A company that builds and repairs pressure vessels and tanks sets up welding bays in its own workshops and at customers' works, and builds its own rigs. It needs a column and boom manipulator: a machine that stands beside a shell on turning rolls, carries a submerged arc head over or along it, and moves the arc steadily down a seam. One operator works it from the seam. Rigs move between bays every year or so, and wearing parts must be obtainable from ordinary industrial suppliers.

The air holds abrasive flux dust. People stand under the boom, so a failed suspension must not let it fall far. Bays are planned by machine class, here 4 x 4 m.

The maker is a steel fabricator with a machine shop. It has no press tools or moulds, and its longest stock and machine bed are 6 m.

| Need | Target or limit |
|---|---|
| Number | 40 a year |
| Strokes | 4 m lift, 4 m boom travel |
| Load at the boom's end, with head, wire and flux | 200 kg at full reach |
| Height of seams above the floor | 1.0 to 4.0 m |
| Sag at the boom's end, loaded, full reach | 15 mm at most |
| Travel speed when welding | 150 to 1,000 mm/min |
| Lift speed | at least 800 mm/min |
| Correction at the arc, vertical and across | at least 80 mm each |
| Slew, set between jobs | at least 300° |
| Drop after suspension failure | 200 mm at most |
| Height | 6.5 m at most |
| Base on the floor | 1.8 x 2.2 m at most; concrete may be drilled |
| Mass | 4,000 kg at most |
| Supply | 400 V, three phases, 50 Hz; 1.9 kW without the arc |
| Arc | 1,000 A at half duty |
| Wire | 4 mm, 25 kg coils on ISO 544 B 450 baskets |

# The design

**1. What full reach does to the machine**

The worst case is the boom run right out with 200 kg on its end. The boom with rails and rack weighs about 500 kg. Its middle is then 2.16 m from the slew axis and its end face 5.155 m.

- Tilting moment: 500 × 9.81 × 2.16 + 200 × 9.81 × 5.155 = 20.7 kN m.
- Hanging load: saddle with rollers and boom drive about 400 kg, boom 500 kg and payload 200 kg make 1,100 kg, or 10.8 kN.

The moment sizes the ring, column, guides and base. The weight sizes the lift.

**2. A boom that runs through, from one 6 m length**

A telescopic boom would need less room behind, but it puts a sliding joint and moving cables inside the overhang. I use one box, 250 x 200 x 8 mm and 5,950 mm long. With its end plates it measures 5,985 mm, which suits the 6 m bed. Travel takes 4,000 mm, and the saddle with its stops and buffers 1,200 mm. The rest is mostly at the tip, for the reel and the cables' exit. The price is a tail that reaches 4.84 m behind the slew axis when the boom is in.

At the saddle the bending moment is 18.7 kN m. With the rails welded on, that gives about 25 MPa, so stiffness governs.

**3. The column and its sag**

The column is a 420 x 340 x 10 mm box, 5,269 mm long, with a 50 x 30 mm rail along each side. With 250 mm less, the lift stroke would be only 3,750 mm. At the 85 mm transit holes the tilting moment causes about 11 MPa. Column bending lowers the boom's end by about 4 mm, and the boom's own bending by about 5 mm. Roller and ring play come on top.

**4. Rollers, because pads would overload the lift**

The column's edge rollers stand 580 mm apart, so each loaded one carries 20.7 / 0.58 = 36 kN. Sliding pads at a friction of 0.15 would drag with 2 × 36 × 0.15 = 10.8 kN. With the 4.7 kN of unbalanced weight that makes 15.5 kN, more than the drive's 13 kN.

Eight sets of three rollers therefore grip the column's and boom's rails on edge and both faces. Edge rollers are 100 mm and side rollers 80 mm, on sealed double-row taper bearings. Every shaft has 2 mm of eccentricity to take up play. The rails are heat-treated 42CrMo4, since a 36 kN roller on a 30 mm edge gives about 940 MPa of contact pressure.

**5. Lifting, and catching the load**

A 4 m screw would hang everything on one nut in flux dust. I use two 16B-1 chains over 27-tooth sprockets, with a counterweight inside the column. Fifteen cast iron slabs of 38 kg and two end plates make about 620 kg, leaving (1,100 − 620) × 9.81 = 4.7 kN for the drive.

- Motor: 0.55 kW at 1,390 rpm, 3.8 N m, with an 8 N m brake.
- Worm reducer: 1000:1, rated at 1,420 N m, which is 13 kN at the 109 mm sprocket radius.
- Speed: 1.39 rpm × 2π × 109.4 = 955 mm/min.
- Chains: two of 60 kN breaking load against 10.8 kN.

Both chains pull on a yoke in the top of a pawl, 13 mm in front of its pivot. That gives 10.8 kN × 13.4 mm = 145 N m, which holds the nose clear. If the chains go slack, a spring throws the nose toward the column, and the saddle drops onto the next of 30 blocks, welded at 147 mm pitch. A switch then stops the paying out.

**6. Slewing by hand on a wide ring**

Two journals 200 mm apart in a low base would each carry about 104 kN. A crossed roller ring, 900 mm across, spreads the moment over 24 M16 screws in each race: 4 × 20.7 / (24 × 0.73) = 4.7 kN at the worst one, on the inner circle. Slewing happens only between jobs, so there is no motor. Three strap clamps hold the flange. A swinging dog on rubber buffers allows 180° each way and protects the mains cable from winding up.

Unanchored, the machine with its payload, about 3,590 kg, would hold only 3,590 × 9.81 × 0.70 = 25 kN m about its front edge against the 20.7 kN m of tilting. Eight M24 anchors are therefore required.

**7. A steady seam**

The boom moves by a module 3 rack and 20-tooth pinion. A 0.55 kW inverter motor and 220:1 reducer give up to 1,200 mm/min. The reducer's 150 N m is 5 kN at the rack. Rolling drag is about 1 kN, taking 0.02 of the 53 kN on the edge rollers. The motor can exceed the reducer's rating, so the inverter's torque limit is set to those 150 N m.

Two equal slides correct the arc by 100 mm each. The upright one lifts about 35 kg (340 N), and its Tr16 x 4 screw gives 1.2 kN.

**8. Current, wire and control**

At half duty 1,000 A heats like 707 A, or 2.9 A/mm² in a 240 mm² cable. A laminate block insulates the head, and a nylon hub the reel. Cables hang in loops, without a drag chain, and the operator must watch them when slewing. A pendant at the seam repeats the main controls and the emergency stop.

**How it is made, at 40 a year**

- Base, saddle and end plates: cut from plate and welded. S235 serves generally, S355 for the column and boom tubes and the saddle plate.
- Ring seat, foot flange, rails and rack seat: machined after welding and stress relief, because welding moves them.
- Rollers, shafts and housings: turned. The rollers are hardened and ground.
- Slide parts: milled from aluminium plate and bar.
- Counterweight slabs: sand cast, with 1.5° draft.
- Cabinet and tail box: cut and folded from 2 mm sheet.
- Ladder stiles: bent tube.
- Bought: ring, reducers, motors, chains, bearings, rack, switches, wire feeder and switchgear.

**Order of assembly**

1. Anchor the base; fit buffers, dog and ring.
2. Bolt on the column and fit the clamps.
3. Lower the counterweight into the column.
4. Set the saddle on the rails, then add its column side rollers.
5. Fit top plate, lift drive and chains.
6. Run in the boom, close the eccentrics, and fit stops, drive and switches.
7. Fit reel, slides, head, ladders, cabinet and cables.
8. Set the inverter's torque limit; check phase order, limits and the catching of a slack-chain fall.

For service, the chains adjust at the yoke, the head's leads unplug, and a coil changes after three knobs are removed.

**Check against the brief**

- Lift stroke 4 m: **missed** by about 10 mm; the buffers allow 4,000 mm, but the limit switches trip about 5 mm or more before each. Strikers and end stops must move outward.
- Boom travel 4 m: **missed** by the same 10 mm, with the same cure.
- Load 200 kg: to be tested. The column and boom sections see at most about 25 MPa with the load's centre at the end plate; bearings and welds are still to be proved.
- Seam height 1.0 to 4.0 m: met, wire end at about 755 to 4,745 mm with the head slide centred.
- Sag: to be tested; about 9 mm calculated without play.
- Welding speed 150 to 1,000 mm/min: top met, 1,200 mm/min; steadiness at 150 mm/min to be tested.
- Lift speed, at least 800 mm/min: met, 955 mm/min.
- Arc correction, at least 80 mm each: met, 100 mm in all vertically and 100 mm across.
- Slew, at least 300°: met, 360°.
- Drop: **missed** if the reducer's gears fail, because the counterweight then keeps the chains taut, and the pawl answers to slack chains, not to overspeed; to be tested for broken chains, with a block pitch of 147 mm. Before release the saddle must get a second catch, tripped by overspeed and not held off by the chains. How it senses the speed and what it grips have still to be worked out, and its drop must be tested.
- Height, at most 6.5 m: met, 6,130 mm at the reducer's breather.
- Base, at most 1.8 x 2.2 m: met, 1,480 x 1,860 mm with the supply inlet.
- Mass: to be tested by weighing the first one; estimated at 3,465 kg.
- Supply: voltage met; the 1.9 kW is to be tested, as the motors deliver 1.31 kW and leave 0.59 kW for losses and controls.
- Arc: cable sized for it; heating to be tested.
- Wire: met; pins 294 mm across take the basket's bore of at least 295 mm, and flanges 105 mm apart its width of at most 103 mm.
- Flux dust: ring and roller bearings are sealed; the head's screws run open and need bellows, which aren't in the model yet.
- Wearing parts: bearings, chains and rack are catalogue goods; rollers, sprockets and pinion are made to drawing, so stock ones must be found before release.
- Moves between bays: not shown; the lifting eyes' strength and the securing of boom and counterweight have to be worked out.

Weak spot I don't accept: the ladder has no cage, so work above 3 m needs a harness. Before release a fixed fall-arrest rail must run up the ladder to the lift drive to hold it, with fixings proved for a fall. The ladder is held at only two feet, 3,790 mm apart, so the further supports that it needs to carry a fall have still to be worked out. The model has neither the second catch nor the fall-arrest rail yet.

Weak spot I accept: lift and boom have no position feedback, which no need asks for. Still open: the cabinet's panel is exactly as large as its door opening and must be worked in at a slant, so it has to be trimmed all round.

design.py (build123d, millimetres) builds the pieces and their assembly, and ends with product, the parts list, where each made piece names the folder of its shop programs. Its other words: bodies: what moves as one, the first standing still; joins: how the copies of a body hold; joints: a tree, each at 0 in the pose drawn; stops: copies that meet at the end of a range; couples: gears, screws, belts and cables; followers: pushed along until they touch; springs: their two ends; cables: drawn only; order: each copy with the way it comes from, and how far; show: about six seconds of the product at work; stands: false if it is held, hung or bolted down; mounted: what a wall, door or bench holds; pushed: stays until it is moved on; yearly: how many are made in a year; spec: the ratings, loads, sizes and flows of such a product; drives: what moves each axis; tools: tool points with their payload; tolerances: datums, sizes and fits that matter, by piece. Part 1 of 5:

FILE: design.py
"""Column and boom welding manipulator, 4 x 4 m class, with a submerged arc head."""

from math import acos, asin, atan2, cos, degrees, hypot, pi, radians, sin, tan

from build123d import *


# ---------------------------------------------------------------- fasteners
PITCH = {3: 0.5, 4: 0.7, 5: 0.8, 6: 1, 8: 1.25, 10: 1.5, 12: 1.75, 16: 2, 20: 2.5}
TAP_DRILL = {3: 2.5, 4: 3.3, 5: 4.2, 6: 5, 8: 6.8, 10: 8.5, 12: 10.2, 16: 14, 20: 17.5}
CLEAR = {3: 3.4, 4: 4.5, 5: 5.5, 6: 6.6, 8: 9, 10: 11, 12: 13.5, 16: 17.5, 20: 22}
CAP_HEAD = {3: 5.5, 4: 7, 5: 8.5, 6: 10, 8: 13, 10: 16, 12: 18, 16: 24}
HEX_FLATS = {5: 8, 6: 10, 8: 13, 10: 16, 12: 18, 16: 24, 20: 30}
HEX_HEAD = {8: 5.3, 10: 6.4, 12: 7.5, 16: 10}
NUT_HEIGHT = {5: 4.7, 6: 5.2, 8: 6.8, 10: 8.4, 12: 10.8, 16: 14.8, 20: 18}
SINK = 2.24  # head of an ISO 10642 screw, in diameters
THIN_NUT = 10  # height of an ISO 4035 M20 nut
PIN_PLAY = 0.25  # of a pin through welded lugs
FINE = 1.5  # pitch of the fine threads
M8_BORE, M8_SINK, INSULATOR_BORE, INSULATOR_SINK, TAPPING_HOLE = 15, 9, 18, 15, 3.3  # counterbores; pilot for an ST4.2 screw
M8_WASHER, M10_WASHER = (8.4, 16, 1.6), (10.5, 20, 2)  # ISO 7089
# Depths of the blind threads and holes
POST_THREAD, DOG_THREAD, FRAME_THREAD, BRACKET_THREAD, DOWEL_DEPTH, BUFFER_THREAD = 24, 22, 14, 24, 17, 20
REEL_THREAD, CARRIAGE_THREAD, INSULATOR_THREAD, TIP_THREAD = 18, 17, 18, 16

# ---------------------------------------------------------------- base and slewing ring
BASE_W, BASE_H, BASE_FRONT = 1320, 260, -700
BASE_L = 1800
DECK_T, WALL_T = 15, 10
WALL_H = BASE_H - DECK_T
BASE_REAR = BASE_FRONT + BASE_L
RIB_AT, RIB_SLOT = 300, 10.4  # ribs cross under the ring seat
FOOT_W, FOOT_L, FOOT_T, FLARE_W, FLARE_H = 80, 220, 20, 70, 100
ANCHOR_D, ANCHOR_PITCH = 26, 120  # for M24 anchors
TRAY_T, TRAY_TOP, TRAY_HOLE = 3, 121, 160  # carries the mains cable's slack
INLET_D, INLET_PITCH, INLET_Z = 56, 60, 130  # IEC 60309 32 A inlet
WELD_PLUG_AT, WELD_PLUG_FLATS, WELD_PLUG_L, WELDING_D = (-625, -300), 40, 110, 26
SOURCE_PLUG_AT, SOURCE_PLUG_FLATS, SOURCE_PLUG_L, SOURCE_D = (560, 920), 32, 75, 13
PENDANT, PENDANT_AT, PENDANT_PITCH, PENDANT_D = (320, 100, 60), (-130, 960), 42, 14
STUD_FLANGE, STUD_L, TERMINAL_T = 1, 12, 1  # earth studs and their ring terminals
SEAT_OD, SEAT_ID, SEAT_T, PILOT_H, PILOT_PLAY = 790, 660, 23, 2, 0.2  # the pilots of the races
RING_OD, RING_ID, RING_H, RACE_H, RING_SPLIT = 900, 690, 75, 65, 796
RING_BOLTS, INNER_PCD, OUTER_PCD, RING_SINK = 24, 730, 860, 17
RING_Z = BASE_H + SEAT_T
FLANGE_D, FLANGE_T = 980, 23
RECESS_ID, KEY_HOLE_ANGLE = 780, 135
FLANGE_Z = RING_Z + RING_H
COLUMN_Z = FLANGE_Z + FLANGE_T
CLAMP_ANGLES = (-25, 95, 215)
POST_R, POST_PITCH, POST_D = 508, 106, 30
POST_STUD, POST_RELIEF, POST_FLATS, POST_FLATS_L = 34, 4, 24, 14
JAW_W, JAW_L, JAW_T, JAW_NOSE, JAW_HEEL, HEEL_H = 140, 57, 15, 43, 7, 2
POST_H = COLUMN_Z - HEEL_H - BASE_H
# The slew stop is a dog that swings aside onto a buffer, so that the column makes a full half turn each way
DOG_PIVOT, DOG_BUFFER, DOG_PIN, DOG_T, DOG_W = 115, 90, 185, 15, 40
DOG_BLOCK, STOP_PIN_D, STOP_PIN_L = (50, 50, 35), 40, 90
SLEW_BUFFER, BUFFER_BLOCK = (75, 50, 25), (80, 85, 25)  # the buffer's diameter, length and stud
SHOULDER_D, SHOULDER_L, SHOULDER_HEAD, SHOULDER_HEAD_H, SHOULDER_THREAD = 16, 16, 24, 11, 18  # ISO 7379
DOG_SWING = degrees(asin((STOP_PIN_D + DOG_W) / 2 / DOG_PIN))

# ---------------------------------------------------------------- column
COLUMN_W, COLUMN_D, COLUMN_R, TOP_Z = 420, 340, 20, 5650
COLUMN_WALL = 10
COLUMN_L = TOP_Z - COLUMN_Z
RAIL_W, RAIL_T, RAIL_Y = 50, 30, -125
RAIL_EDGE = COLUMN_W / 2 + RAIL_W
TRANSIT_D, TRANSIT_Z = 85, (630, 5410)
BUSH_HOLE_D, SUPPLY_HOLE_Z = 36, 480
GUSSET_L, GUSSET_H, GUSSET_TOP, GUSSET_T, GUSSET_X, GUSSET_Y = 170, 145, 35, 15, 100, 50
BLOCK_W, BLOCK_H, BLOCK_T, BLOCK_FIRST, BLOCK_PITCH, BLOCKS = 80, 70, 25, 905, 147, 30
TOP_W, TOP_D, CAP_T, TOP_T = 720, 640, 15, 20
TOP_BOLTS = [(x, y) for x in (-320, 320) for y in (-280, -120, 120, 280)]
DRIVE_Z = TOP_Z + CAP_T + TOP_T
EYE_W, EYE_H, EYE_HOLE, EYE_T, EYE_X = 150, 175, 60, 20, 290
ARM_Z, ARM_ROOT, ARM_ANGLE, ARM_L, ARM_D, ARM_WALL = 2985, (-90, 225), 10, 1570, 42, 3
ARM_ANGLE_BAR, ARM_BRACKET_L, ARM_BRACKET_X = (100, 10), 120, -190
CABLE_EYE, CABLE_EYE_X, CABLE_EYE_Z = (90, 50, 3, 25), 20, (2050, 2700, 3500, 4300, 5150)

# ---------------------------------------------------------------- lift drive
CHAIN_X, CHAIN_PITCH = 165, 25.4  # ISO 606 16B-1
SPROCKET_TEETH, SPROCKET_OD, SPROCKET_T, SPROCKET_HUB, SPROCKET_L = 27, 230, 16, 100, 56
SPROCKET_R = CHAIN_PITCH / 2 / sin(pi / SPROCKET_TEETH)
SEAT_R, FLANK_ANGLE = 8.1, 24  # for rollers of 15.88
SHAFT_Y, SHAFT_H, SHAFT_D, SHAFT_KEY = -140, 245, 60, (18, 11, 4.4)  # DIN 6885 key: width, height, depth in the hub
SHAFT_Z, SPROCKET_BORE = DRIVE_Z + SHAFT_H, SHAFT_D + 0.02
FRONT_RUN, REAR_RUN = SHAFT_Y - SPROCKET_R, SHAFT_Y + SPROCKET_R
CHAIN_SLOT = (50, 70)
END_CAP_D, END_CAP_T = 90, 10
REDUCER_W, REDUCER_D, REDUCER_H, REDUCER_FOOT_T = 190, 300, 400, 27
REDUCER_FEET = [(x, y) for x in (-112, 112) for y in (-125, 125)]
WORM_H, INPUT_Y, INPUT_H, INPUT_FACE = 110, 330, 190, 105  # two worm stages
LIFT_STAGES = (40, 25)
# Both motors are IEC 60072 size 80 B5: body, length, flange, bolt circle, spigot, shaft, shaft length, key width, bolt
IEC80 = (144, 290, 200, 165, 130, 19, 40, 6, 10)
MOTOR_FLANGE_T, INPUT_SLEEVE, INPUT_BEARING = 12, 32, (18, 34)

# ---------------------------------------------------------------- counterweight
SLAB_W, SLAB_D, SLAB_T, SLAB_R, SLABS, SLAB_DRAFT, SLAB_HOLE = 376, 290, 50, 30, 15, 1.5, 25
WEIGHT_PLATE_T, TIE_X, TIE_L, WEIGHT_Z = 25, 90, 870, 1460
ANCHOR_L, ANCHOR_RELIEF, ANCHOR_SET = 40, 4, 16  # an anchor is turned into line with its chain, and locked by a nut
PAD_D, PAD_T, PAD_PLAY, PAD_HOLE, PAD_WASHER = 70, 20, 1, 14, (10.5, 25, 4)
PADS = [(sx * (COLUMN_W / 2 - COLUMN_WALL - PAD_PLAY - PAD_D / 2), sy * (COLUMN_D / 2 - COLUMN_WALL - PAD_PLAY - PAD_D / 2)) for sx in (-1, 1) for sy in (-1, 1)]
WEIGHT_TOP = WEIGHT_Z + 2 * WEIGHT_PLATE_T + SLABS * SLAB_T
ADJUSTER_D, ADJUSTER_HEAD, ADJUSTER_L, ADJUSTER_SET, ADJUSTER_TONGUE, TONGUE_H, PIN_HOLE, PIN_DOWN = 34, 45, 150, 85, 25, 30, 8.5, 13
LINK_PIN, LINK_INSIDE, LINK_T, LINK_H = 8.28, 25.45, 3, 21  # ISO 606 16B-1
CHAIN_ROW = (LINK_INSIDE + LINK_T) / 2

# ---------------------------------------------------------------- saddle; heights count from its middle
SADDLE_Z, LIFT_DOWN, LIFT_UP = 4325, 3250, 750  # from the gussets to the top plate: the boom's underside goes from 950 to 4,950
SADDLE_HALF_W, SADDLE_HALF_H, BOX_IN, BOX_FRONT, BOX_REAR = 505, 375, 180, -425, -65
PLATE_T, PLATE_BACK, PLATE_END = 25, -205, 470
PLATE_FRONT = PLATE_BACK - PLATE_T
EAR_OUT, EAR_ROOT, EAR_TIP, EAR_IN = 63, 120, 50, 8
SHELF_T, COVER_T, FRAME_T, FRAME_POST, FRAME_BAR, WING_IN = 15, 6, 15, 27, 25, 270
SHELF_D = PLATE_FRONT - BOX_FRONT - COVER_T
WING_D = BOX_REAR - PLATE_BACK
COVER_SCREWS_Z = (215, 315)
# Roller sets: u runs along the rail, v outward from its edge, w from the plate to the rail
ROLLER_D, EDGE_ROLLER_D, ROLLER_W, ROLLER_LIP = 80, 100, 45, 3
BEARING_W, SIDE_BEARING, EDGE_BEARING = 42, (30, 48, 58), (40, 62, 74)  # double-row taper bearings: bore, parting of the rings, outside
ROLLER_FIT, SHOULDER_R = 0.03, 0.8  # N7; the shafts' shoulders are rounded
ECCENTRIC, COLLAR_L, SHAFT_FLATS, SHAFT_FLATS_L = 2, 8, 14, 10
SIDE_SHAFT, EDGE_SHAFT = (40, 32, 25, 4), (56, 45, 60, 6)  # collar, shank, its length, journal beyond the bearing
CLIP_30, CLIP_40, CLIP_45 = (28.6, 1.5, 40), (37.5, 1.75, 52), (42.5, 1.75, 58)  # DIN 471: groove, thickness, outside
ROLLER_MID = COLLAR_L - ROLLER_LIP + ROLLER_W / 2
RAIL_STAND = RAIL_Y - PLATE_BACK
HOUSING_H, HOUSING_SPIGOT = RAIL_STAND - ROLLER_MID, PLATE_T + 2
HOUSING_D, HOUSING_FLANGE, HOUSING_FLANGE_T, HOUSING_PCD = 70, 120, 15, 94
BRACKET_BASE, BRACKET_TIP, BRACKET_L, BRACKET_T, BRACKET_GAP, BRACKET_SCREW, BRACKET_DOWEL = 120, 56, 160, 35, 7, 30, 50
EDGE_GRIP, SHAFT_NUTS_L = HOUSING_H + HOUSING_SPIGOT, 2 * THIN_NUT + 3
SIDE_ROLLERS = (RAIL_STAND - (RAIL_T + ROLLER_D) / 2, RAIL_STAND + (RAIL_T + ROLLER_D) / 2)
COLUMN_SET, BOOM_SET = (290, 437), (390, 515)  # u of the edge roller and of the side rollers
# Anti-fall device
PIVOT_Y, PIVOT_Z, PIVOT_D, PAWL_T, PAWL_SLOT, PAWL_GAP = -236, 415, 40, 40, 44, 2
YOKE_Z, YOKE_D, YOKE_L, YOKE_FLAT, YOKE_SHOULDER, YOKE_HOLE = 495, 45, 390, 17, 140, 21
PAWL_FRONT, PAWL_HEAD, NOSE_Y, NOSE_Z, NOSE_H = -266, 40, -205, 180, 32
PAWL_THROAT, PAWL_WAIST = (10, -200), (15, -165)  # from the pivot; they clear the block above the one that the nose lands on
SUPPORT_T, SUPPORT_FRONT, SUPPORT_BACK, SUPPORT_TOP = 25, -310, 34, 44
SPRING_BOX, SPRING_BOX_SCREW, PLUNGER_Z = (60, 70, 40), 25, 340
PAWL_SWITCH_ANGLE, PAWL_SWITCH_DOWN, PAWL_SWITCH_PRESS = (45, 6), 30, 4  # taut chains hold the pawl against this switch
PLUNGER_D, PLUNGER_L, PLUNGER_GAP, BUSH_OD, BUSH_L, SPRING_BORE_L = 16, 34, 4, 20, 20, 64
PAWL_SPRING = (15, 2.5, 9, 50)  # outside, wire, active coils, free length
PAWL_SWING = degrees(asin((-COLUMN_D / 2 - PIVOT_Y) / hypot(NOSE_Y - PIVOT_Y, PIVOT_Z - NOSE_Z)) - atan2(NOSE_Y - PIVOT_Y, PIVOT_Z - NOSE_Z))
# Limit switches, strikers and stops
SWITCH_BODY, SWITCH_NECK, SWITCH_REACH, SWITCH_STROKE = (40, 30, 60), 35, 65, 6
SWITCH_STAND, SWITCH_NUT = 10, (5, 22)  # a switch is screwed in to set its trip, and locked by a nut
SWITCH_ARM_X, SWITCH_ARM_T, SWITCH_ARM_W, SWITCH_ARM_Z, SWITCH_ARM_END = -280, 15, 110, 170, 100
LIFT_SWITCH_Y, LIFT_STOP_Y, BOOM_SWITCH_X, BOOM_SWITCH_Z, BOOM_STOP_Z = 5, 75, 380, (40, 85), -80
STRIKER_L, STRIKER_W, STRIKER_H, STRIKER_RAMP, STRIKER_TRIP, STRIKER_SCREWS = 100, 30, 18, 30, 36, (56, 84)
STOP_L, STOP_W, STOP_H, STOP_SCREWS, BUFFER_UP, BUFFER_D, BUFFER_L = 100, 40, 70, (36, 60, 84), 50, 40, 30
JUNCTION, JUNCTION_Y, JUNCTION_DOWN, JUNCTION_GLAND, CABLE_HOLE_AT = (50, 80, 45), -85, 28, (16, 15), (440, 328)
CABLE_HOLES = [(sx * CABLE_HOLE_AT[0], sz * CABLE_HOLE_AT[1]) for sx, sz in ((-1, -1), (1, -1), (-1, 1))]
# Boom drive
MODULE, PINION_TEETH, PINION_W, PINION_HUB, PINION_L, PINION_BORE, PINION_KEY, BACKLASH = 3, 20, 32, 48, 52, 28, (8, 7, 3.3), 0.25
PINION_X, PINION_Z, PINION_HOLE, PINION_CLEAR = -370, -50, 76, 4
PINION_R = MODULE * PINION_TEETH / 2
DRIVE_PLATE, DRIVE_PLATE_LOW, DRIVE_SCREWS = (170, 267, 15), -116, [(x, y) for x in (-65, 65) for y in (-92, 127)]
BOOM_REDUCER_PCD, BOOM_WORM_UP, BOOM_WORM_BACK, BOOM_INPUT_FACE, BOOM_RATIO = 105, 63, 85, 142, 220

# ---------------------------------------------------------------- boom
BOOM_H, BOOM_D, BOOM_L, BOOM_R, BOOM_TAIL, BOOM_Y = 250, 200, 5950, 15, -2615, -375
BOOM_WALL = 8
BOOM_IN, BOOM_OUT = 2200, 1800
BOOM_TIP, BOOM_BACK, BOOM_FRONT = BOOM_TAIL + BOOM_L, BOOM_Y + BOOM_D / 2, BOOM_Y - BOOM_D / 2
BOOM_RAIL_EDGE = BOOM_H / 2 + RAIL_W
TAIL_T, TIP_T, TIP_BOLTS = 15, 20, [(x, y) for x in (-70, 70) for y in (-95, 95)]
TIP_HOLE_AT = (3240, -395)
HAND_HOLE, TAIL_COVER, TAIL_COVER_PCD = 120, (170, 3), 148  # for drawing in the cables
RACK_W, RACK_TEETH, RACK_SCREWS, RACK_HOLE_D, RACK_HOLE_DOWN = 30, 448, 16, 10, 15
RACK_L = RACK_TEETH * pi * MODULE
RACK_START = PINION_X - 202 * pi * MODULE
RACK_SEAT_W, RACK_SEAT_T, RACK_SEAT_L = 40, 10, 4230
RACK_PITCH_Z = PINION_Z + PINION_R
TAIL_BOX, TAIL_BOX_X, TAIL_BOX_Z, SHEET_T = (260, 140, 98), -2370, -30, 2
TAIL_HOLE_D, TAIL_BOX_HOLE, TAIL_HOLE_UP, TAIL_GLAND_X = 70, 80, 20, 60
GLAND_D, WELDING_GLAND_D, GLAND_PLAY = 25, 40, 0.5
TAIL_BOX_SCREWS, TAIL_LIP, TAIL_TERMINALS = ((-105, -38), (105, -38)), 22, (30, 50, 60)
REEL_X, REEL_Z, REEL_D, REEL_W, REEL_T, REEL_RIM, REEL_SPOKE = 3035, 4820, 400, 105, 5, 45, 24
COIL_BORE, COIL_OD, COIL_W = 300, 385, 100  # ISO 544 B 450: the bore is 295 to 305, and the width 97 to 103
REEL_SEAT, REEL_PIN_D, REEL_PIN_LEAD, REEL_PIN_FLATS, REEL_SPOKE_ANGLE = 294, 16, (12, 12), (13, 10), 15  # over the pins; their tapered ends and flats
REEL_HUB_D, REEL_SPIGOT, REEL_HUB_PCD, AXLE_D, KNOB_D, KNOB_H = 90, 60, 74, 25, 32, 20
REEL_POST, REEL_POST_Y, REEL_POST_OVER, REEL_FOOT, REEL_FOOT_Y = (100, 40, 4), -348, 40, (180, 90, 12), -370
AXLE_COLLAR, AXLE_COLLAR_D, AXLE_TAIL = 8, 45, REEL_POST[1] + 4
REEL_SPRING = (32, 3, 4, 34, 24)  # outside, wire, active coils, free and fitted length
BRAKE_WASHER, REEL_WASHER, REEL_FLOAT = (25, 44, 4), (17, 50, 3), 0.5

# ---------------------------------------------------------------- head
NECK_PLATE, NECK_D, NECK_WALL, NECK_L, NECK_FLANGE = (190, 240, 15), 76, 6, 50, (130, 120, 15)
SLIDE_X = BOOM_TIP + TIP_T + NECK_PLATE[2] + NECK_L + NECK_FLANGE[2]
BED_L, BED_W, BED_T, END_T, END_H, SLIDE_H, CARRIAGE_L, CARRIAGE_GAP = 240, 140, 15, 20, 45, 75, 100, 2
SLIDE_AXIS, ROD_D, ROD_Y, ROD_DEPTH, SLIDE_BOLTS, END_SCREW_Y = 38, 20, 45, 12, 70, 63
END_BORE, ROD_SEAT = 22, ROD_D + 0.02
SLIDE_TRAVEL = BED_L - 2 * END_T - CARRIAGE_L
SLIDE_BUSH, SCREW_D, SCREW_LEAD, SCREW_NUT, BEARING_6001 = (24, 32), 16, 4, (28, 40), (12, 28, 8)
NUT_POCKET = 3  # takes the tip of the set screw
BEARING_SEAT = BEARING_6001[1] - 0.02  # N7
GEAR_MOTOR_D, GEAR_MOTOR_L, GEAR_MOTOR_SCREW = 70, 125, 24
SOCKET_D, SOCKET_L, PLUG_D, PLUG_L, PLUG_GRIP, LEAD_D = 16, 10, 20, 45, 15, 8  # IEC 61076-2-106 M16 connectors on the head's motors
INSULATOR, FEEDER_BOLTS, FEEDER_FOOT = (140, 150, 25), (110, 124), 9
FEEDER_X = SLIDE_X + 2 * SLIDE_H + INSULATOR[2]
WIRE_OUT, WIRE_D, FEEDER_TOP, FEEDER_LOW, FEED_ROLL_D, FEED_ROLL_Z = 100, 4, 95, -105, 50, -25
WIRE_X = FEEDER_X + WIRE_OUT
LUG_T, CONTACT_D, CONTACT_L, CONTACT_THREAD, CONTACT_BORE, TIP_L = 5, 30, 150, 26, 8, 40
CONTACT_FLATS, CONTACT_FLATS_L, OUTLET_THREAD = 24, 14, 24
GUIDE_D, GUIDE_WALL, GUIDE_RISE, GUIDE_R, GUIDE_BEND, GUIDE_END = 14, 2, 155, 600, 62, 175
HOPPER_ARM, HOPPER_X = (142, 30, 10), 3960

# ---------------------------------------------------------------- ladders
STILE_D, STILE_WALL, RUNG_D, RUNG_PITCH, RUNG_HOLE = 34, 3, 20, 270, 20.25
LADDER_X, LADDER_Y, LADDER_Z, LADDER_R, LADDER_FIRST, LADDER_RUNGS = 175, 420, (1720, 5510), 120, 2140, 12
STEPS_X, STEPS_Y, STEPS_Z, STEPS_R, STEPS_FIRST, STEPS_RUNGS = 135, 1080, 1870, 120, 880, 4
LADDER_FOOT, STEPS_FOOT_L, LADDER_BOLT_X = (410, 60, 10), 312, 85
LADDER_ROOT = COLUMN_D / 2 + LADDER_FOOT[2]

# ---------------------------------------------------------------- cabinet; s runs along the door from its hinge
CAB_W, CAB_H, CAB_FRONT, CAB_Y, CAB_Z, CAB_LIP = 630, 870, 175, 650, 700, 35
CAB_D, CAB_ARM, CAB_ARM_L, CAB_BOLT_Y = 300, (60, 5), 945, (400, 900)
CAB_BACK = CAB_FRONT - CAB_D
CAB_GLANDS_X, CAB_GLANDS_Y = 30, (400, 450, 500, 550, 600, 650)  # head, saddle, pendant, power source, mains, lift
ISOLATOR, ISOLATOR_AT, ISOLATOR_PLAY = (54, 70, 70), (415, 1215), 5  # in the back wall, through a window of the panel
DOOR_W, DOOR_H, DOOR_D, DOOR_GAP, DOOR_OPEN, DOOR_MOST = 622, 862, 20, 2, 105, 145
SEAL_W, SEAL_H, SEAL_IN = 12, 27, 7  # the shut door squeezes it to 20
HINGE_D, HINGE_HALF, HINGE_RING, HINGE_OFF, HINGE_Z = 14, 40, 2, 9, (850, 1420)
BUTTON_HOLE, LAMP_Z, BUTTON_Z, METER_Z, METER_S, METER_HOLE = 22.5, 1415, (1345, 1285), 1485, (130, 270), (92, 45)  # IEC 60947-5-1; IEC 61554
LAMP_S, BUTTON_S, LOCK_AT = [65 + 46 * k for k in range(8)], [65 + 54 * k for k in range(10)], (565, 1150)
PANEL, PANEL_STAND, PANEL_BOLTS = (560, 800, 4), 25, (500, 740)
PANEL_FACE = CAB_BACK + SHEET_T + PANEL_STAND + PANEL[2]
DIN_L, DIN_Y, DIN_Z, DIN_END = 400, 660, (1215, 915, 775, 1060), 20  # EN 60715 top-hat rail 35 x 7.5
SHORT_DIN_L, SHORT_DIN_Y = 330, 550  # the fourth rail
DUCT, DUCT_Z, DUCT_L, DUCT_SCREWS, SLOT_PITCH, UPRIGHT_DUCT = (30, 60), (1135, 985, 835), 400, 300, 25, (895, 985)
INVERTER, INVERTER_AT = (105, 185, 140), (810, 1425)
CONTROLLER, CONTROLLER_AT = (130, 160, 130), (650, 1440)
TRANSFORMER, TRANSFORMER_AT = (90, 100, 90), (490, 1440)
BOARD, BOARD_AT, BOARD_HOLES, BOARD_STAND = (120, 80, 1.6), (790, 1062), (108, 68), 20
BOARD_WIRES, BOARD_TERMINAL_IN = (-30, 20), 6.5

X, Y, Z = Vector(1, 0, 0), Vector(0, 1, 0), Vector(0, 0, 1)
UP = (Align.CENTER, Align.CENTER, Align.MIN)
DOWN = (Align.CENTER, Align.CENTER, Align.MAX)


# ================================================================ features
def at(x=0, y=0, z=0, up=Z, right=None):
    """A place with its own z along up and its own x along right."""
    return Location(Plane((x, y, z), right or (Y if abs(up.X) > 0.9 else X), up))


def grid(across, along):
    return [(sx * across / 2, sy * along / 2) for sx in (-1, 1) for sy in (-1, 1)]


def circle(diameter, count, start=0):
    turns = [radians(start + 360 * k / count) for k in range(count)]
    return [(diameter / 2 * cos(t), diameter / 2 * sin(t)) for t in turns]


def on(z, points):
    return Locations(*[(x, y, z) for x, y in points])


def drilled(diameter, depth):
    Cylinder(diameter / 2, depth, align=DOWN, mode=Mode.SUBTRACT)


def tapped(size, depth):
    """A blind thread, drilled three pitches deeper."""
    drilled(size, depth)
    drilled(TAP_DRILL[size], depth + 3 * PITCH[size])


def countersunk(size, depth):
    drilled(CLEAR[size], depth)
    Cone(0, SINK * size / 2, SINK * size / 2, align=DOWN, mode=Mode.SUBTRACT)


def block(x0, x1, y0, y1, z0, z1, mode=Mode.ADD):
    with Locations((x0, y0, z0)):
        Box(x1 - x0, y1 - y0, z1 - z0, align=(Align.MIN,) * 3, mode=mode)


def rod(diameter, start, end, place=Location(), mode=Mode.ADD):
    """A cylinder along the z of a place."""
    with Locations(place * Pos(0, 0, start)):
        Cylinder(diameter / 2, end - start, align=UP, mode=mode)


def turned(*profile):
    """Revolves points (diameter, z) about the z axis."""
    with BuildSketch(Plane.XZ) as section:
        outline(*[(d / 2, z) for d, z in profile])
    revolve(section.sketch, Axis.Z, mode=Mode.ADD)


def outline(*points):
    """A polygon, whichever way round its corners are listed."""
    area = sum(a[0] * b[1] - b[0] * a[1] for a, b in zip(points, points[1:] + points[:1]))
    Polygon(*(points if area > 0 else points[::-1]), align=None)


def hexagon(flats, start, end, mode=Mode.ADD):
    with BuildSketch(Plane.XY.offset(start)) as section:
        RegularPolygon(flats / 2, 6, major_radius=False)
    extrude(section.sketch, end - start, mode=mode)


def spanner_flats(across, start, end):
    """Two flats along x, on a round piece."""
    for s in (-1, 1):
        with Locations((0, s * across, start)):
            Box(2 * across, across, end - start, align=UP, mode=Mode.SUBTRACT)


def box_section(width, height, wall, radius, length, plane=Plane.XY):
    with BuildSketch(plane) as section:
        RectangleRounded(width, height, radius)
        RectangleRounded(width - 2 * wall, height - 2 * wall, radius - wall, mode=Mode.SUBTRACT)
    extrude(section.sketch, length)


def folded(points, length, plane):
    """Sheet along the corners of its mid-plane, all right angles, with bends of one thickness inside."""
    spots = [Vector(*p) for p in points]
    normals = [Z.cross(b - a).normalized() * (SHEET_T / 2) for a, b in zip(spots, spots[1:])]
    shifts = [normals[0], *[a + b for a, b in zip(normals, normals[1:])], normals[-1]]
    with BuildSketch(plane) as section:
        outline(*[tuple(p + s)[:2] for p, s in zip(spots, shifts)], *[tuple(p - s)[:2] for p, s in zip(spots[::-1], shifts[::-1])])
        for k in range(1, len(spots) - 1):
            inward = shifts[k] if normals[k - 1].cross(normals[k]).Z > 0 else -shifts[k]
            fillet(section.vertices().sort_by_distance(spots[k] + inward)[0], SHEET_T)
            fillet(section.vertices().sort_by_distance(spots[k] - inward)[0], 2 * SHEET_T)
    extrude(section.sketch, length / 2, both=True)


def bent_tube(path, diameter, wall):
    with BuildSketch(Plane(path @ 0, z_dir=path % 0)) as section:
        Circle(diameter / 2)
        Circle(diameter / 2 - wall, mode=Mode.SUBTRACT)
    sweep(section.sketch, path)


def make_pipe(diameter, wall, length):
    with BuildPart() as pipe:
        with BuildSketch():
            Circle(diameter / 2)
            Circle(diameter / 2 - wall, mode=Mode.SUBTRACT)
        extrude(amount=length)
    return pipe.part


def make_ring(bore, outside, width):
    """Washers, bushes and bearing rings."""
    return make_pipe(outside, (outside - bore) / 2, width)


# ================================================================ standard parts
def make_cap_screw(size, length):
    with BuildPart() as screw:
        rod(CAP_HEAD[size], 0, size)
        rod(size, -length, 0)
        hexagon(0.8 * size, 0.45 * size, size, Mode.SUBTRACT)
    return screw.part


def make_hex_bolt(size, length):
    with BuildPart() as bolt:
        hexagon(HEX_FLATS[size], 0, HEX_HEAD[size])
        rod(size, -length, 0)
    return bolt.part


def make_sunk_screw(size, length):
    with BuildPart() as screw:
        turned((0, -length), (size, -length), (size, -(SINK - 1) * size / 2), (SINK * size, 0), (0, 0))
        hexagon(0.65 * size, -0.4 * size, 0, Mode.SUBTRACT)
    return screw.part


def make_button_screw(size, length):
    with BuildPart() as screw:
        turned((0, -length), (size, -length), (size, 0), (1.8 * size, 0), (1.6 * size, 0.25 * size), (0.8 * size, 0.55 * size), (0, 0.55 * size))
        hexagon(0.6 * size, 0.2 * size, 0.55 * size, Mode.SUBTRACT)
    return screw.part


def make_tapping_screw():
    with BuildPart() as screw:
        turned((0, -9.5), (0.8, -9.5), (4.2, -6.1), (4.2, 0), (8, 0), (8, 2), (5.2, 3.5), (0, 3.5))
    return screw.part


def make_set_screw(size, length):
    with BuildPart() as screw:
        rod(size, -length, 0)
        hexagon(size / 2, -size / 2, 0, Mode.SUBTRACT)
    return screw.part


def make_shoulder_screw():
    with BuildPart() as screw:
        rod(12, -SHOULDER_THREAD, 0)
        rod(SHOULDER_D, 0, SHOULDER_L)
        rod(SHOULDER_HEAD, SHOULDER_L, SHOULDER_L + SHOULDER_HEAD_H)
        hexagon(8, SHOULDER_L + 5, SHOULDER_L + SHOULDER_HEAD_H, Mode.SUBTRACT)
    return screw.part


def make_nut(size, height=None, flats=None):
    with BuildPart() as nut:
        hexagon(flats or HEX_FLATS[size], 0, height or NUT_HEIGHT[size])
        Hole(size / 2)
    return nut.part


def make_reel_nut():
    with BuildPart() as nut:
        hexagon(HEX_FLATS[16], 0, NUT_HEIGHT[16])
        turned((0, NUT_HEIGHT[16]), (22.6, NUT_HEIGHT[16]), (19.2, 19.6), (0, 19.6))
        Hole(16 / 2)
    return nut.part


def make_pin(diameter, start, end):
    """Dowels, guide rods and threaded rods."""
    with BuildPart() as pin:
        rod(diameter, start, end)
        chamfer(pin.edges().filter_by(GeomType.CIRCLE), 0.6)
    return pin.part


def make_circlip(groove, thickness, outside):
    with BuildPart() as clip:
        with BuildSketch():
            Circle(outside / 2)
            Circle(groove / 2, mode=Mode.SUBTRACT)
            Rectangle(outside, 3, align=(Align.MIN, Align.CENTER), mode=Mode.SUBTRACT)
        extrude(amount=thickness)
    return clip.part


def make_gland(size, bore):
    """A cable gland: its thread points to -z."""
    with BuildPart() as gland:
        hexagon(size + 5, 0, 6)
        turned((0, -10), (size, -10), (size, 0), (size + 3, 0), (size + 3, 20), (size - 3, 26), (0, 26))
        Hole(bore / 2)
    return gland.part


# ================================================================ base
CLAMP_PLACES = [Rot(0, 0, angle) * Pos(POST_R, 0, 0) for angle in CLAMP_ANGLES]
POST_PLACES = [clamp * Pos(0, s * POST_PITCH / 2, 0) for clamp in CLAMP_PLACES for s in (-1, 1)]


def make_deck():
    with BuildPart() as deck:
        with BuildSketch():
            with Locations((0, BASE_FRONT + BASE_L / 2)):
                Rectangle(BASE_W, BASE_L)
            Circle(BUSH_HOLE_D / 2, mode=Mode.SUBTRACT)
        extrude(amount=DECK_T)
        with Locations(*POST_PLACES):
            Hole(CLEAR[16] / 2)
    return deck.part


def make_front_wall(inlet=False):
    """Its flared ends are the outer gussets of the feet."""
    half, toe = BASE_W / 2, BASE_W / 2 + FLARE_W
    side = [(toe, 0), (toe, FOOT_T), (half, FLARE_H), (half, WALL_H)]
    with BuildPart() as wall:
        with BuildSketch():
            outline(*side, *[(-x, y) for x, y in side[::-1]])
        extrude(amount=WALL_T)
        if inlet:
            with Locations((0, INLET_Z)):
                Hole(INLET_D / 2)
                with Locations(*grid(INLET_PITCH, INLET_PITCH)):
                    Hole(5 / 2)
    return wall.part


def make_rear_wall():
    return make_front_wall(inlet=True)


def make_side_wall():
    with BuildPart() as wall:
        block(BASE_FRONT + WALL_T, BASE_REAR - WALL_T, 0, WALL_H, 0, WALL_T)
    return wall.part


def make_long_rib():
    with BuildPart() as rib:
        block(BASE_FRONT + WALL_T, BASE_REAR - WALL_T, 0, WALL_H, 0, WALL_T)
        for x in (-RIB_AT, RIB_AT):
            block(x - RIB_SLOT / 2, x + RIB_SLOT / 2, WALL_H / 2, WALL_H, 0, WALL_T, Mode.SUBTRACT)
    return rib.part


def make_cross_rib():
    with BuildPart() as rib:
        block(WALL_T - BASE_W / 2, BASE_W / 2 - WALL_T, 0, WALL_H, 0, WALL_T)
        for x in (-RIB_AT, RIB_AT):
            block(x - RIB_SLOT / 2, x + RIB_SLOT / 2, 0, WALL_H / 2, 0, WALL_T, Mode.SUBTRACT)
        with Locations((0, INLET_Z)):
            Hole(GLAND_D / 2)
    return rib.part


def make_cable_tray():
    """The slack is laid on it through its hand hole."""
    with BuildPart() as tray:
        with BuildSketch() as shape:
            Rectangle(2 * RIB_AT - WALL_T, 2 * RIB_AT - WALL_T)
            chamfer(shape.vertices(), 20)
            Circle(TRAY_HOLE / 2, mode=Mode.SUBTRACT)
        extrude(amount=TRAY_T)
    return tray.part


def make_foot():
    with BuildPart() as foot:
        Box(FOOT_W, FOOT_L, FOOT_T, align=UP)
        with Locations((0, -ANCHOR_PITCH / 2), (0, ANCHOR_PITCH / 2)):
            Hole(ANCHOR_D / 2)
    return foot.part


def make_foot_gusset():
    with BuildPart() as gusset:
        with BuildSketch():
            outline((0, 0), (FLARE_W, 0), (FLARE_W, FOOT_T), (WALL_T, FLARE_H), (0, FLARE_H))
        extrude(amount=WALL_T)
    return gusset.part


def make_ring_seat():
    """It is faced on the welded, stress relieved base; its pilot centres the inner race."""
    pilot = RING_ID - PILOT_PLAY
    with BuildPart() as seat:
        turned((SEAT_ID, 0), (SEAT_OD, 0), (SEAT_OD, SEAT_T), (pilot, SEAT_T), (pilot, SEAT_T + PILOT_H), (SEAT_ID, SEAT_T + PILOT_H))
        with PolarLocations(INNER_PCD / 2, RING_BOLTS):
            Hole(16 / 2)
    return seat.part


def make_inner_race():
    with BuildPart() as race:
        groove = RING_H / 2
        turned((RING_ID, 0), (RING_SPLIT - 1, 0), (RING_SPLIT - 1, groove - 14), (RING_SPLIT + 27, groove), (RING_SPLIT - 1, groove + 14), (RING_SPLIT - 1, RACE_H), (RING_ID, RACE_H))
        with on(RACE_H, circle(INNER_PCD, RING_BOLTS)):
            CounterBoreHole(CLEAR[16] / 2, 13, RING_SINK)
    return race.part


def make_outer_race():
    """With its lip seal and four grease nipples."""
    with BuildPart() as race:
        groove, low = RING_H / 2, RING_H - RACE_H
        turned((RING_SPLIT, low - 5), (RING_SPLIT + 12, low), (RING_OD, low), (RING_OD, RING_H), (RING_SPLIT, RING_H), (RING_SPLIT, groove + 13.6), (RING_SPLIT + 27.2, groove), (RING_SPLIT, groove - 13.6))
        with on(RING_H, circle(OUTER_PCD, RING_BOLTS, 7.5)):
            drilled(16, 35)
        for angle in (0, 90, 180, 270):
            rod(8, RING_OD / 2 - 2, RING_OD / 2 + 12, Rot(0, 0, angle) * at(0, 0, groove, X))
    return race.part


def make_clamp_post():
    """A spanner holds it by its flats while the nut under the deck is drawn up."""
    with BuildPart() as post:
        turned((0, -POST_STUD), (13.5, -POST_STUD), (16, 1.25 - POST_STUD), (16, -POST_RELIEF), (13, -POST_RELIEF), (13, 0), (POST_D, 0), (POST_D, POST_H - 0.5), (POST_D - 1, POST_H), (0, POST_H))
        with Locations((0, 0, POST_H)):
            tapped(12, POST_THREAD)
        spanner_flats(POST_FLATS, POST_H - POST_FLATS_L, POST_H)
    return post.part


def make_clamp_strap():
    """A strap clamp: its heel stands on the posts, and the bolts draw its nose down on the flange."""
    with BuildPart() as jaw:
        block(-JAW_NOSE, JAW_L - JAW_NOSE, -JAW_W / 2, JAW_W / 2, 0, JAW_T)
        block(JAW_L - JAW_NOSE - JAW_HEEL, JAW_L - JAW_NOSE, -JAW_W / 2, JAW_W / 2, -HEEL_H, 0)
        with Locations((0, -POST_PITCH / 2), (0, POST_PITCH / 2)):
            Hole(CLEAR[12] / 2)
    return jaw.part


def make_dog_block():
    with BuildPart() as dog_block:
        Box(*DOG_BLOCK, align=UP)
        with Locations((0, 0, DOG_BLOCK[2])):
            tapped(12, DOG_THREAD)
    return dog_block.part


def make_slew_dog():
    with BuildPart() as dog:
        with BuildSketch() as shape:
            with Locations((DOG_PIN / 2, 0)):
                Rectangle(DOG_PIN + DOG_W, DOG_W)
            fillet(shape.vertices(), 5)
            Circle(SHOULDER_D / 2 + 0.15, mode=Mode.SUBTRACT)
        extrude(amount=DOG_T)
    return dog.part


def make_buffer_block():
    with BuildPart() as buffer_block:
        Box(*BUFFER_BLOCK, align=DOWN)
        Hole(12 / 2)
    return buffer_block.part


def make_slew_buffer():
    """A steel plate on its face takes the dog."""
    diameter, length, stud = SLEW_BUFFER
    with BuildPart() as buffer:
        rod(diameter, 0, length)
        rod(12, -stud, 0)
    return buffer.part


def make_supply_inlet():
    with BuildPart() as inlet:
        Box(76, 76, 6, align=UP)
        rod(INLET_D - 2, -30, 0)
        rod(62, 6, 60)
        rod(56, 14, 60, mode=Mode.SUBTRACT)
        for x, y in circle(30, 5):
            rod(6, 14, 50, Pos(x, y))
        with Locations(*grid(INLET_PITCH, INLET_PITCH)):
            Hole(CLEAR[5] / 2)
        rod(20, -30, -10, mode=Mode.SUBTRACT)
    return inlet.part


def make_welding_plug():
    """It goes into the power source; the cable enters at z = 0."""
    with BuildPart() as plug:
        hexagon(WELD_PLUG_FLATS, 0, WELD_PLUG_L)
        rod(13, WELD_PLUG_L, WELD_PLUG_L + 25)
        rod(WELDING_D + 0.5, 0, 30, mode=Mode.SUBTRACT)
    return plug.part


def make_source_plug():
    """It goes into the power source's remote socket; the cable enters at z = 0."""
    with BuildPart() as plug:
        rod(SOURCE_PLUG_FLATS - 6, 0, SOURCE_PLUG_L)
        hexagon(SOURCE_PLUG_FLATS, 10, SOURCE_PLUG_L - 10)
        block(0, SOURCE_PLUG_FLATS / 2 - 1, -1.5, 1.5, SOURCE_PLUG_L - 10, SOURCE_PLUG_L)
        rod(SOURCE_D + 0.5, 0, 20, mode=Mode.SUBTRACT)
    return plug.part


PENDANT_ENTRY = at(PENDANT[0] / 2, 0, PENDANT[2] / 2, X)


def make_pendant():
    """It lies on its back, with the stop button at the cable's end."""
    length, width, height = PENDANT
    with BuildPart() as pendant:
        Box(*PENDANT, align=UP)
        fillet(pendant.edges().filter_by(Axis.Z), 15)
        with Locations((-35, 0, height)):
            with GridLocations(PENDANT_PITCH, PENDANT_PITCH, 6, 2):
                Cylinder(11, 5, align=UP)
        rod(28, height, height + 18, Pos(length / 2 - 45, 0))
        rod(40, height + 18, height + 30, Pos(length / 2 - 45, 0))
        rod(26, 0, 40, PENDANT_ENTRY)
        rod(PENDANT_D + 0.5, 20, 40, PENDANT_ENTRY, Mode.SUBTRACT)
    return pendant.part


def make_bonding_stud():
    with BuildPart() as stud:
        rod(7.5, 0, STUD_FLANGE)
        rod(6, STUD_FLANGE, STUD_FLANGE + STUD_L)
    return stud.part


def make_ring_terminal():
    with BuildPart() as terminal:
        rod(12, 0, TERMINAL_T)
        block(0, 11, -2.5, 2.5, 0, TERMINAL_T)
        rod(6.5, 10, 22, at(0, 0, 3.25, X))
        rod(4.1, 14, 22, at(0, 0, 3.25, X), Mode.SUBTRACT)
        rod(6.4, 0, TERMINAL_T, mode=Mode.SUBTRACT)
    return terminal.part


# ================================================================ column
LIFT_STRIKERS = [at(-COLUMN_W / 2, LIFT_SWITCH_Y, SADDLE_Z + travel + s * (SWITCH_ARM_Z - STRIKER_TRIP), -X, s * Z) for s, travel in ((-1, -LIFT_DOWN), (1, LIFT_UP))]
LIFT_STOPS = [at(-COLUMN_W / 2, LIFT_STOP_Y, SADDLE_Z + travel + s * (SWITCH_ARM_Z + SWITCH_ARM_W / 2 + BUFFER_L), -X, s * Z) for s, travel in ((-1, -LIFT_DOWN), (1, LIFT_UP))]
TRANSIT_HOLES, SUPPLY_HOLE = [at(s * COLUMN_W / 2, 0, z, s * X) for s in (-1, 1) for z in TRANSIT_Z], at(0, COLUMN_D / 2, SUPPLY_HOLE_Z, Y)
LADDER_FEET = [at(0, COLUMN_D / 2, z, Y) for z in (*LADDER_Z, STEPS_Z)]
KEY_HOLE, STOP_PIN_AT = circle(INNER_PCD, 1, KEY_HOLE_ANGLE)[0], (0, -DOG_PIVOT - DOG_PIN)


def make_foot_flange():
    """Its recess, which centres the outer race, is faced square to the rails after welding. A key reaches the inner race's screws through the plugged hole."""
    recess = RING_OD + PILOT_PLAY
    with BuildPart() as flange:
        turned((BUSH_HOLE_D, -PILOT_H), (RECESS_ID, -PILOT_H), (RECESS_ID, 0), (recess, 0), (recess, -PILOT_H), (FLANGE_D, -PILOT_H), (FLANGE_D, FLANGE_T), (BUSH_HOLE_D, FLANGE_T))
        with Locations(*circle(OUTER_PCD, RING_BOLTS, 7.5)):
            Hole(CLEAR[16] / 2)
        with Locations(KEY_HOLE):
            Hole(BUSH_HOLE_D / 2)
        with Locations(STOP_PIN_AT):
            Hole((STOP_PIN_D + PIN_PLAY) / 2)
    return flange.part


def make_stop_pin():
    with BuildPart() as pin:
        rod(STOP_PIN_D, 0, STOP_PIN_L)
    return pin.part


def make_flange_plug():
    seat = BUSH_HOLE_D + 0.6
    with BuildPart() as plug:
        turned((0, 0), (28, 0), (28, -15), (seat - 2, -15), (seat, -12), (seat, 0), (44, 0), (44, 3), (0, 3))
    return plug.part


def make_column_tube():
    foot = Pos(0, 0, -COLUMN_Z)
    with BuildPart() as tube:
        box_section(COLUMN_W, COLUMN_D, COLUMN_WALL, COLUMN_R, COLUMN_L)
        with Locations(*[foot * place for place in TRANSIT_HOLES]):
            drilled(TRANSIT_D, COLUMN_WALL)
        with Locations(foot * SUPPLY_HOLE):
            drilled(BUSH_HOLE_D, COLUMN_WALL)
        with Locations(*[foot * place * Pos(s * LADDER_BOLT_X, 0) for place in LADDER_FEET for s in (-1, 1)]):
            drilled(10, COLUMN_WALL)
        with Locations(*[foot * place * Pos(x, 0) for place in LIFT_STOPS for x in STOP_SCREWS]):
            drilled(8, COLUMN_WALL)
        with Locations(*[foot * place * Pos(x, 0) for place in LIFT_STRIKERS for x in STRIKER_SCREWS]):
            drilled(6, COLUMN_WALL)
    return tube.part


def make_column_rail(length=COLUMN_L):
    """Its edge and both faces are ground on the welded, stress relieved and straightened tube, in line with the other rail."""
    with BuildPart() as rail:
        Box(RAIL_W, RAIL_T, length)
    return rail.part


def make_column_gusset():
    with BuildPart() as gusset:
        with BuildSketch():
            outline((12, 0), (GUSSET_L, 0), (GUSSET_L, 10), (GUSSET_TOP, GUSSET_H), (0, GUSSET_H), (0, 12))
        extrude(amount=GUSSET_T)
    return gusset.part


def make_arrest_block():
    with BuildPart() as arrest_block:
        Box(BLOCK_W, BLOCK_T, BLOCK_H, align=UP)
    return arrest_block.part


def make_column_cap():
    with BuildPart() as cap:
        with BuildSketch():
            Rectangle(TOP_W, TOP_D)
            RectangleRounded(COLUMN_W - 2 * COLUMN_WALL + 4, COLUMN_D - 2 * COLUMN_WALL + 4, COLUMN_R - COLUMN_WALL + 2, mode=Mode.SUBTRACT)
            with Locations((-CHAIN_X, FRONT_RUN), (CHAIN_X, FRONT_RUN)):
                RectangleRounded(*CHAIN_SLOT, 10, mode=Mode.SUBTRACT)
        extrude(amount=CAP_T)
        with Locations(*TOP_BOLTS):
            Hole(12 / 2)
    return cap.part


def make_top_plate():
    with BuildPart() as plate:
        with BuildSketch():
            Rectangle(TOP_W, TOP_D)
            with Locations(*[(x, y) for x in (-CHAIN_X, CHAIN_X) for y in (FRONT_RUN, REAR_RUN)]):
                RectangleRounded(*CHAIN_SLOT, 10, mode=Mode.SUBTRACT)
        extrude(amount=TOP_T)
        with Locations(*TOP_BOLTS):
            Hole(CLEAR[12] / 2)
        with Locations(*[(x, SHAFT_Y + y) for x, y in REDUCER_FEET]):
            Hole(16 / 2)
    return plate.part


def make_lifting_eye():
    with BuildPart() as eye:
        with BuildSketch() as shape:
            Rectangle(EYE_W, EYE_H, align=(Align.CENTER, Align.MIN))
            fillet(shape.vertices().group_by(Axis.Y)[-1], 45)
            with Locations((0, EYE_H - EYE_W / 2)):
                Circle(EYE_HOLE / 2, mode=Mode.SUBTRACT)
        extrude(amount=EYE_T)
    return eye.part


def make_arm_bracket():
    leg, wall = ARM_ANGLE_BAR
    with BuildPart() as bracket:
        block(0, leg, 0, wall, 0, ARM_BRACKET_L)
        block(0, wall, 0, leg, 0, ARM_BRACKET_L)
    return bracket.part


def make_cable_arm():
    return make_pipe(ARM_D, ARM_WALL, ARM_L)


def make_cable_bush():
    plug, bore = BUSH_HOLE_D + 0.6, 28
    with BuildPart() as bush:
        turned((bore, -15), (plug - 2, -15), (plug, -12), (plug, 0), (ARM_D - 1, 0), (ARM_D - 1, 4), (bore + 4, 4), (bore, 2))
    return bush.part


def make_cable_eye():
    width, height, wall, length = CABLE_EYE
    with BuildPart() as eye:
        box_section(width, height, wall, 2 * wall, length)
    return eye.part


def make_cabinet_arm():
    """A channel, open downward, so that the bolts clamp its web."""
    side, wall = CAB_ARM
    with BuildPart() as arm:
        block(-side / 2, side / 2, 0, side, 0, CAB_ARM_L)
        block(wall - side / 2, side / 2 - wall, wall, side, 0, CAB_ARM_L, Mode.SUBTRACT)
        with Locations(*[at(0, 0, y - COLUMN_D / 2, -Y) for y in (*CAB_BOLT_Y, STEPS_Y)]):
            drilled(CLEAR[10], wall)
    return arm.part


# ================================================================ lift drive
def make_motor_stator(frame):
    """A finned IEC motor with its B5 flange on z = 0, terminal box and fan cowl."""
    body, length, flange, bolts, spigot, shaft, _, _, bolt = frame
    cowl = -0.62 * length
    with BuildPart() as stator:
        rod(body - 24, cowl, -MOTOR_FLANGE_T)
        with Locations((0, 0, cowl)):
            with PolarLocations(body / 2 - 8, 20, 9):
                Box(16, 4, -cowl - 45, align=UP)
        turned((0, -length), (body - 30, -length), (body, 15 - length), (body, cowl), (0, cowl))
        rod(flange, -MOTOR_FLANGE_T, 0)
        rod(spigot - 0.05, 0, 3.5)
        block(body / 2 - 20, body / 2 + 45, -48, 48, -146, -50)
        with on(-length, circle(0.55 * body, 10)):
            Cylinder(0.05 * body, 8, mode=Mode.SUBTRACT)
        rod(20, 30, 48, at(body / 2 + 22, 0, -98, -Y), Mode.SUBTRACT)
        with Locations(*circle(bolts, 4, 45)):
            drilled(CLEAR[bolt], MOTOR_FLANGE_T)
        rod(0.55 * body + 1, cowl + 29.9, -59.9, mode=Mode.SUBTRACT)
        rod(shaft + 2.06, 24 - length, 4, mode=Mode.SUBTRACT)
    return stator.part


def make_motor_rotor(frame):
    body, length, _, _, _, shaft, shaft_l, key, _ = frame
    with BuildPart() as rotor:
        rod(shaft + 2, 25 - length, 0)
        rod(0.55 * body, 30 - 0.62 * length, -60)
        rod(shaft, 0, shaft_l)
        block(0, shaft / 2 + 2.5, -key / 2, key / 2, 6, shaft_l - 2)
    return rotor.part

def motor_seat(frame, place, sleeve):
    """The flange of a reducer that takes an IEC motor; the place's z points into the reducer."""
    _, _, flange, bolts, spigot, _, shaft_l, _, bolt = frame
    rod(flange, 0, 16, place)
    rod(spigot, 0, 4, place, Mode.SUBTRACT)
    rod(sleeve + 0.06, 0, shaft_l + 10.1, place, Mode.SUBTRACT)
    rod(sleeve + 20.06, INPUT_BEARING[0] - 0.03, INPUT_BEARING[1] + 0.03, place, Mode.SUBTRACT)
    for x, y in circle(bolts, 4, 45):
        rod(bolt, 0, 16, place * Pos(x, y), Mode.SUBTRACT)


def make_input_worm(frame, sleeve, diameter, length):
    _, _, _, _, _, shaft, shaft_l, key, _ = frame
    with BuildPart() as worm:
        rod(sleeve, 5, shaft_l + 10)
        rod(sleeve + 20, *INPUT_BEARING)
        rod(diameter, shaft_l + 10, length)
        rod(shaft + 0.02, 5, shaft_l + 1, mode=Mode.SUBTRACT)
        block(0, shaft / 2 + 2.8, -key / 2 - 0.01, key / 2 + 0.01, 5, shaft_l + 1, Mode.SUBTRACT)
    return worm.part


LIFT_OUTPUT, LIFT_WORM, LIFT_INPUT = at(0, 0, SHAFT_H, X), at(0, 0, WORM_H, Y), at(-INPUT_FACE, INPUT_Y, INPUT_H, X)


def make_lift_reducer_case():
    """Its origin lies on the top plate, under the output shaft."""
    half_w, half_d = REDUCER_W / 2, REDUCER_D / 2
    with BuildPart() as case:
        Box(REDUCER_W - 20, REDUCER_D - 16, REDUCER_H - 8, align=UP)
        fillet(case.edges().filter_by(Axis.X).group_by(Axis.Z)[-1], 30)
        block(-half_w - 43, half_w + 43, -half_d, half_d, 0, REDUCER_FOOT_T)
        for s in (-1, 1):
            with Locations(*[(s * (half_w - 12), y, 0) for y in (12 - half_d, half_d - 12)]):
                Box(24, 24, REDUCER_H - 25, align=UP)
            with Locations(*[(s * (half_w - 12), y, REDUCER_H - 30) for y in (22 - half_d, half_d - 22)]):
                Box(24, 44, 30, align=UP)
        block(-10, 10, -half_d, half_d, WORM_H, REDUCER_H - 40)
        rod(160, -half_w - 15, half_w + 15, LIFT_OUTPUT)
        rod(110, -half_w - 40, half_w + 40, LIFT_OUTPUT)
        rod(110, -half_d - 12, INPUT_Y, LIFT_WORM)
        block(-half_w, half_w - 10, INPUT_Y - 55, INPUT_Y + 55, 30, INPUT_H + 50)
        rod(120, 16, 40, LIFT_INPUT)
        rod(30, REDUCER_H - 10, REDUCER_H + 25, Pos(40, -half_d + 50))  # breather
        rod(44, REDUCER_H + 25, REDUCER_H + 45, Pos(40, -half_d + 50))
        rod(26, half_w - 12, half_w - 2, at(0, -95, 150, X))  # oil level plug
        motor_seat(IEC80, LIFT_INPUT, INPUT_SLEEVE)
        rod(34.06, 40, 171, LIFT_INPUT, Mode.SUBTRACT)
        rod(60.06, -half_d + 9, INPUT_Y + 36, LIFT_WORM, Mode.SUBTRACT)
        rod(128, INPUT_Y - 20.1, INPUT_Y + 20.1, LIFT_WORM, Mode.SUBTRACT)
        rod(216, -35.1, 35.1, LIFT_OUTPUT, Mode.SUBTRACT)
        rod(70.06, -200, 200, LIFT_OUTPUT, Mode.SUBTRACT)
        with on(REDUCER_FOOT_T, REDUCER_FEET):
            drilled(CLEAR[16], REDUCER_FOOT_T)
    return case.part


def make_lift_reducer_worm():
    with BuildPart() as worm:
        rod(60, 10 - REDUCER_D / 2, INPUT_Y + 35)
        rod(124, INPUT_Y - 20, INPUT_Y + 20)
    return worm.part


def make_lift_reducer_shaft():
    """The output wheel on its shaft, keyed at both ends."""
    width, height, depth = SHAFT_KEY
    shoulder = CHAIN_X - SPROCKET_T / 2
    end = shoulder + SPROCKET_L - 1
    with BuildPart() as shaft:
        rod(208, -35, 35)
        rod(70, -shoulder, shoulder)
        rod(SHAFT_D, -end, end)
        for a, b in ((shoulder + 3, end - 3), (3 - end, -shoulder - 3)):
            block(0, SHAFT_D / 2 + depth - 0.4, -width / 2, width / 2, a, b)
        with Locations(at(0, 0, end), at(0, 0, -end, -Z)):
            drilled(16, 36)
    return shaft.part


def make_sprocket():
    width, _, depth = SHAFT_KEY
    flank, reach = radians(FLANK_ANGLE), 30
    touch = (-SEAT_R * sin(flank), SEAT_R * cos(flank))
    mouth = (touch[0] + reach * cos(flank), touch[1] + reach * sin(flank))
    with BuildSketch() as gap:
        Circle(SEAT_R)
        outline(touch, mouth, (mouth[0], -mouth[1]), (touch[0], -touch[1]))
    with BuildPart() as sprocket:
        turned((SHAFT_D + 2, 0), (SPROCKET_OD - 16, 0), (SPROCKET_OD, 2), (SPROCKET_OD, SPROCKET_T - 2), (SPROCKET_OD - 16, SPROCKET_T), (SPROCKET_HUB, SPROCKET_T),
               (SPROCKET_HUB, SPROCKET_L - 1), (SPROCKET_HUB - 2, SPROCKET_L), (SPROCKET_BORE, SPROCKET_L), (SPROCKET_BORE, 1))
        with BuildSketch():
            with PolarLocations(SPROCKET_R, SPROCKET_TEETH):
                add(gap.sketch)
        extrude(amount=SPROCKET_T, mode=Mode.SUBTRACT)
        block(0, SHAFT_D / 2 + depth, -width / 2 - 0.01, width / 2 + 0.01, 0, SPROCKET_L, Mode.SUBTRACT)
    return sprocket.part


def make_sprocket_cap():
    return make_ring(CLEAR[16], END_CAP_D, END_CAP_T)


def make_chain_adjuster(length=ADJUSTER_L):
    """The chain's last outer link is pinned to its tongue."""
    with BuildPart() as adjuster:
        turned((0, -length), (17, -length), (20, 1.5 - length), (20, -ANCHOR_RELIEF), (16.4, -ANCHOR_RELIEF), (16.4, 0), (ADJUSTER_D, 0), (ADJUSTER_D, ADJUSTER_HEAD - 1), (ADJUSTER_D - 2, ADJUSTER_HEAD), (0, ADJUSTER_HEAD))
        for s in (-1, 1):
            with Locations((s * (ADJUSTER_TONGUE + ADJUSTER_D) / 2, 0, ADJUSTER_HEAD)):
                Box(ADJUSTER_D, ADJUSTER_D, TONGUE_H, align=DOWN, mode=Mode.SUBTRACT)
        with Locations(at(0, 0, ADJUSTER_HEAD - PIN_DOWN, X)):
            Hole(PIN_HOLE / 2)
    return adjuster.part


def make_chain_anchor():
    return make_chain_adjuster(ANCHOR_L)


def make_chain_link(closing=False):
    """A connecting link: a plate with two pins, or the plate that closes it."""
    with BuildPart() as link:
        with BuildSketch(Plane.XY.offset(LINK_INSIDE / 2 if closing else -LINK_INSIDE / 2 - LINK_T)):
            with Locations((CHAIN_PITCH / 2, 0)):
                SlotCenterToCenter(CHAIN_PITCH, LINK_H)
        extrude(amount=LINK_T)
        for x in (0, CHAIN_PITCH):
            rod(LINK_PIN, -LINK_INSIDE / 2, LINK_INSIDE / 2 + 2 * LINK_T, Pos(x, 0), Mode.SUBTRACT if closing else Mode.ADD)
    return link.part


# ================================================================ counterweight
def make_weight_slab(holes=True):
    with BuildPart() as slab:
        with BuildSketch():
            RectangleRounded(SLAB_W, SLAB_D, SLAB_R)
        extrude(amount=SLAB_T, taper=SLAB_DRAFT)
        fillet(slab.edges().group_by(Axis.Z)[-1], 5)
        if holes:
            with Locations((-TIE_X, 0), (TIE_X, 0)):
                Hole(SLAB_HOLE / 2)
    return slab.part
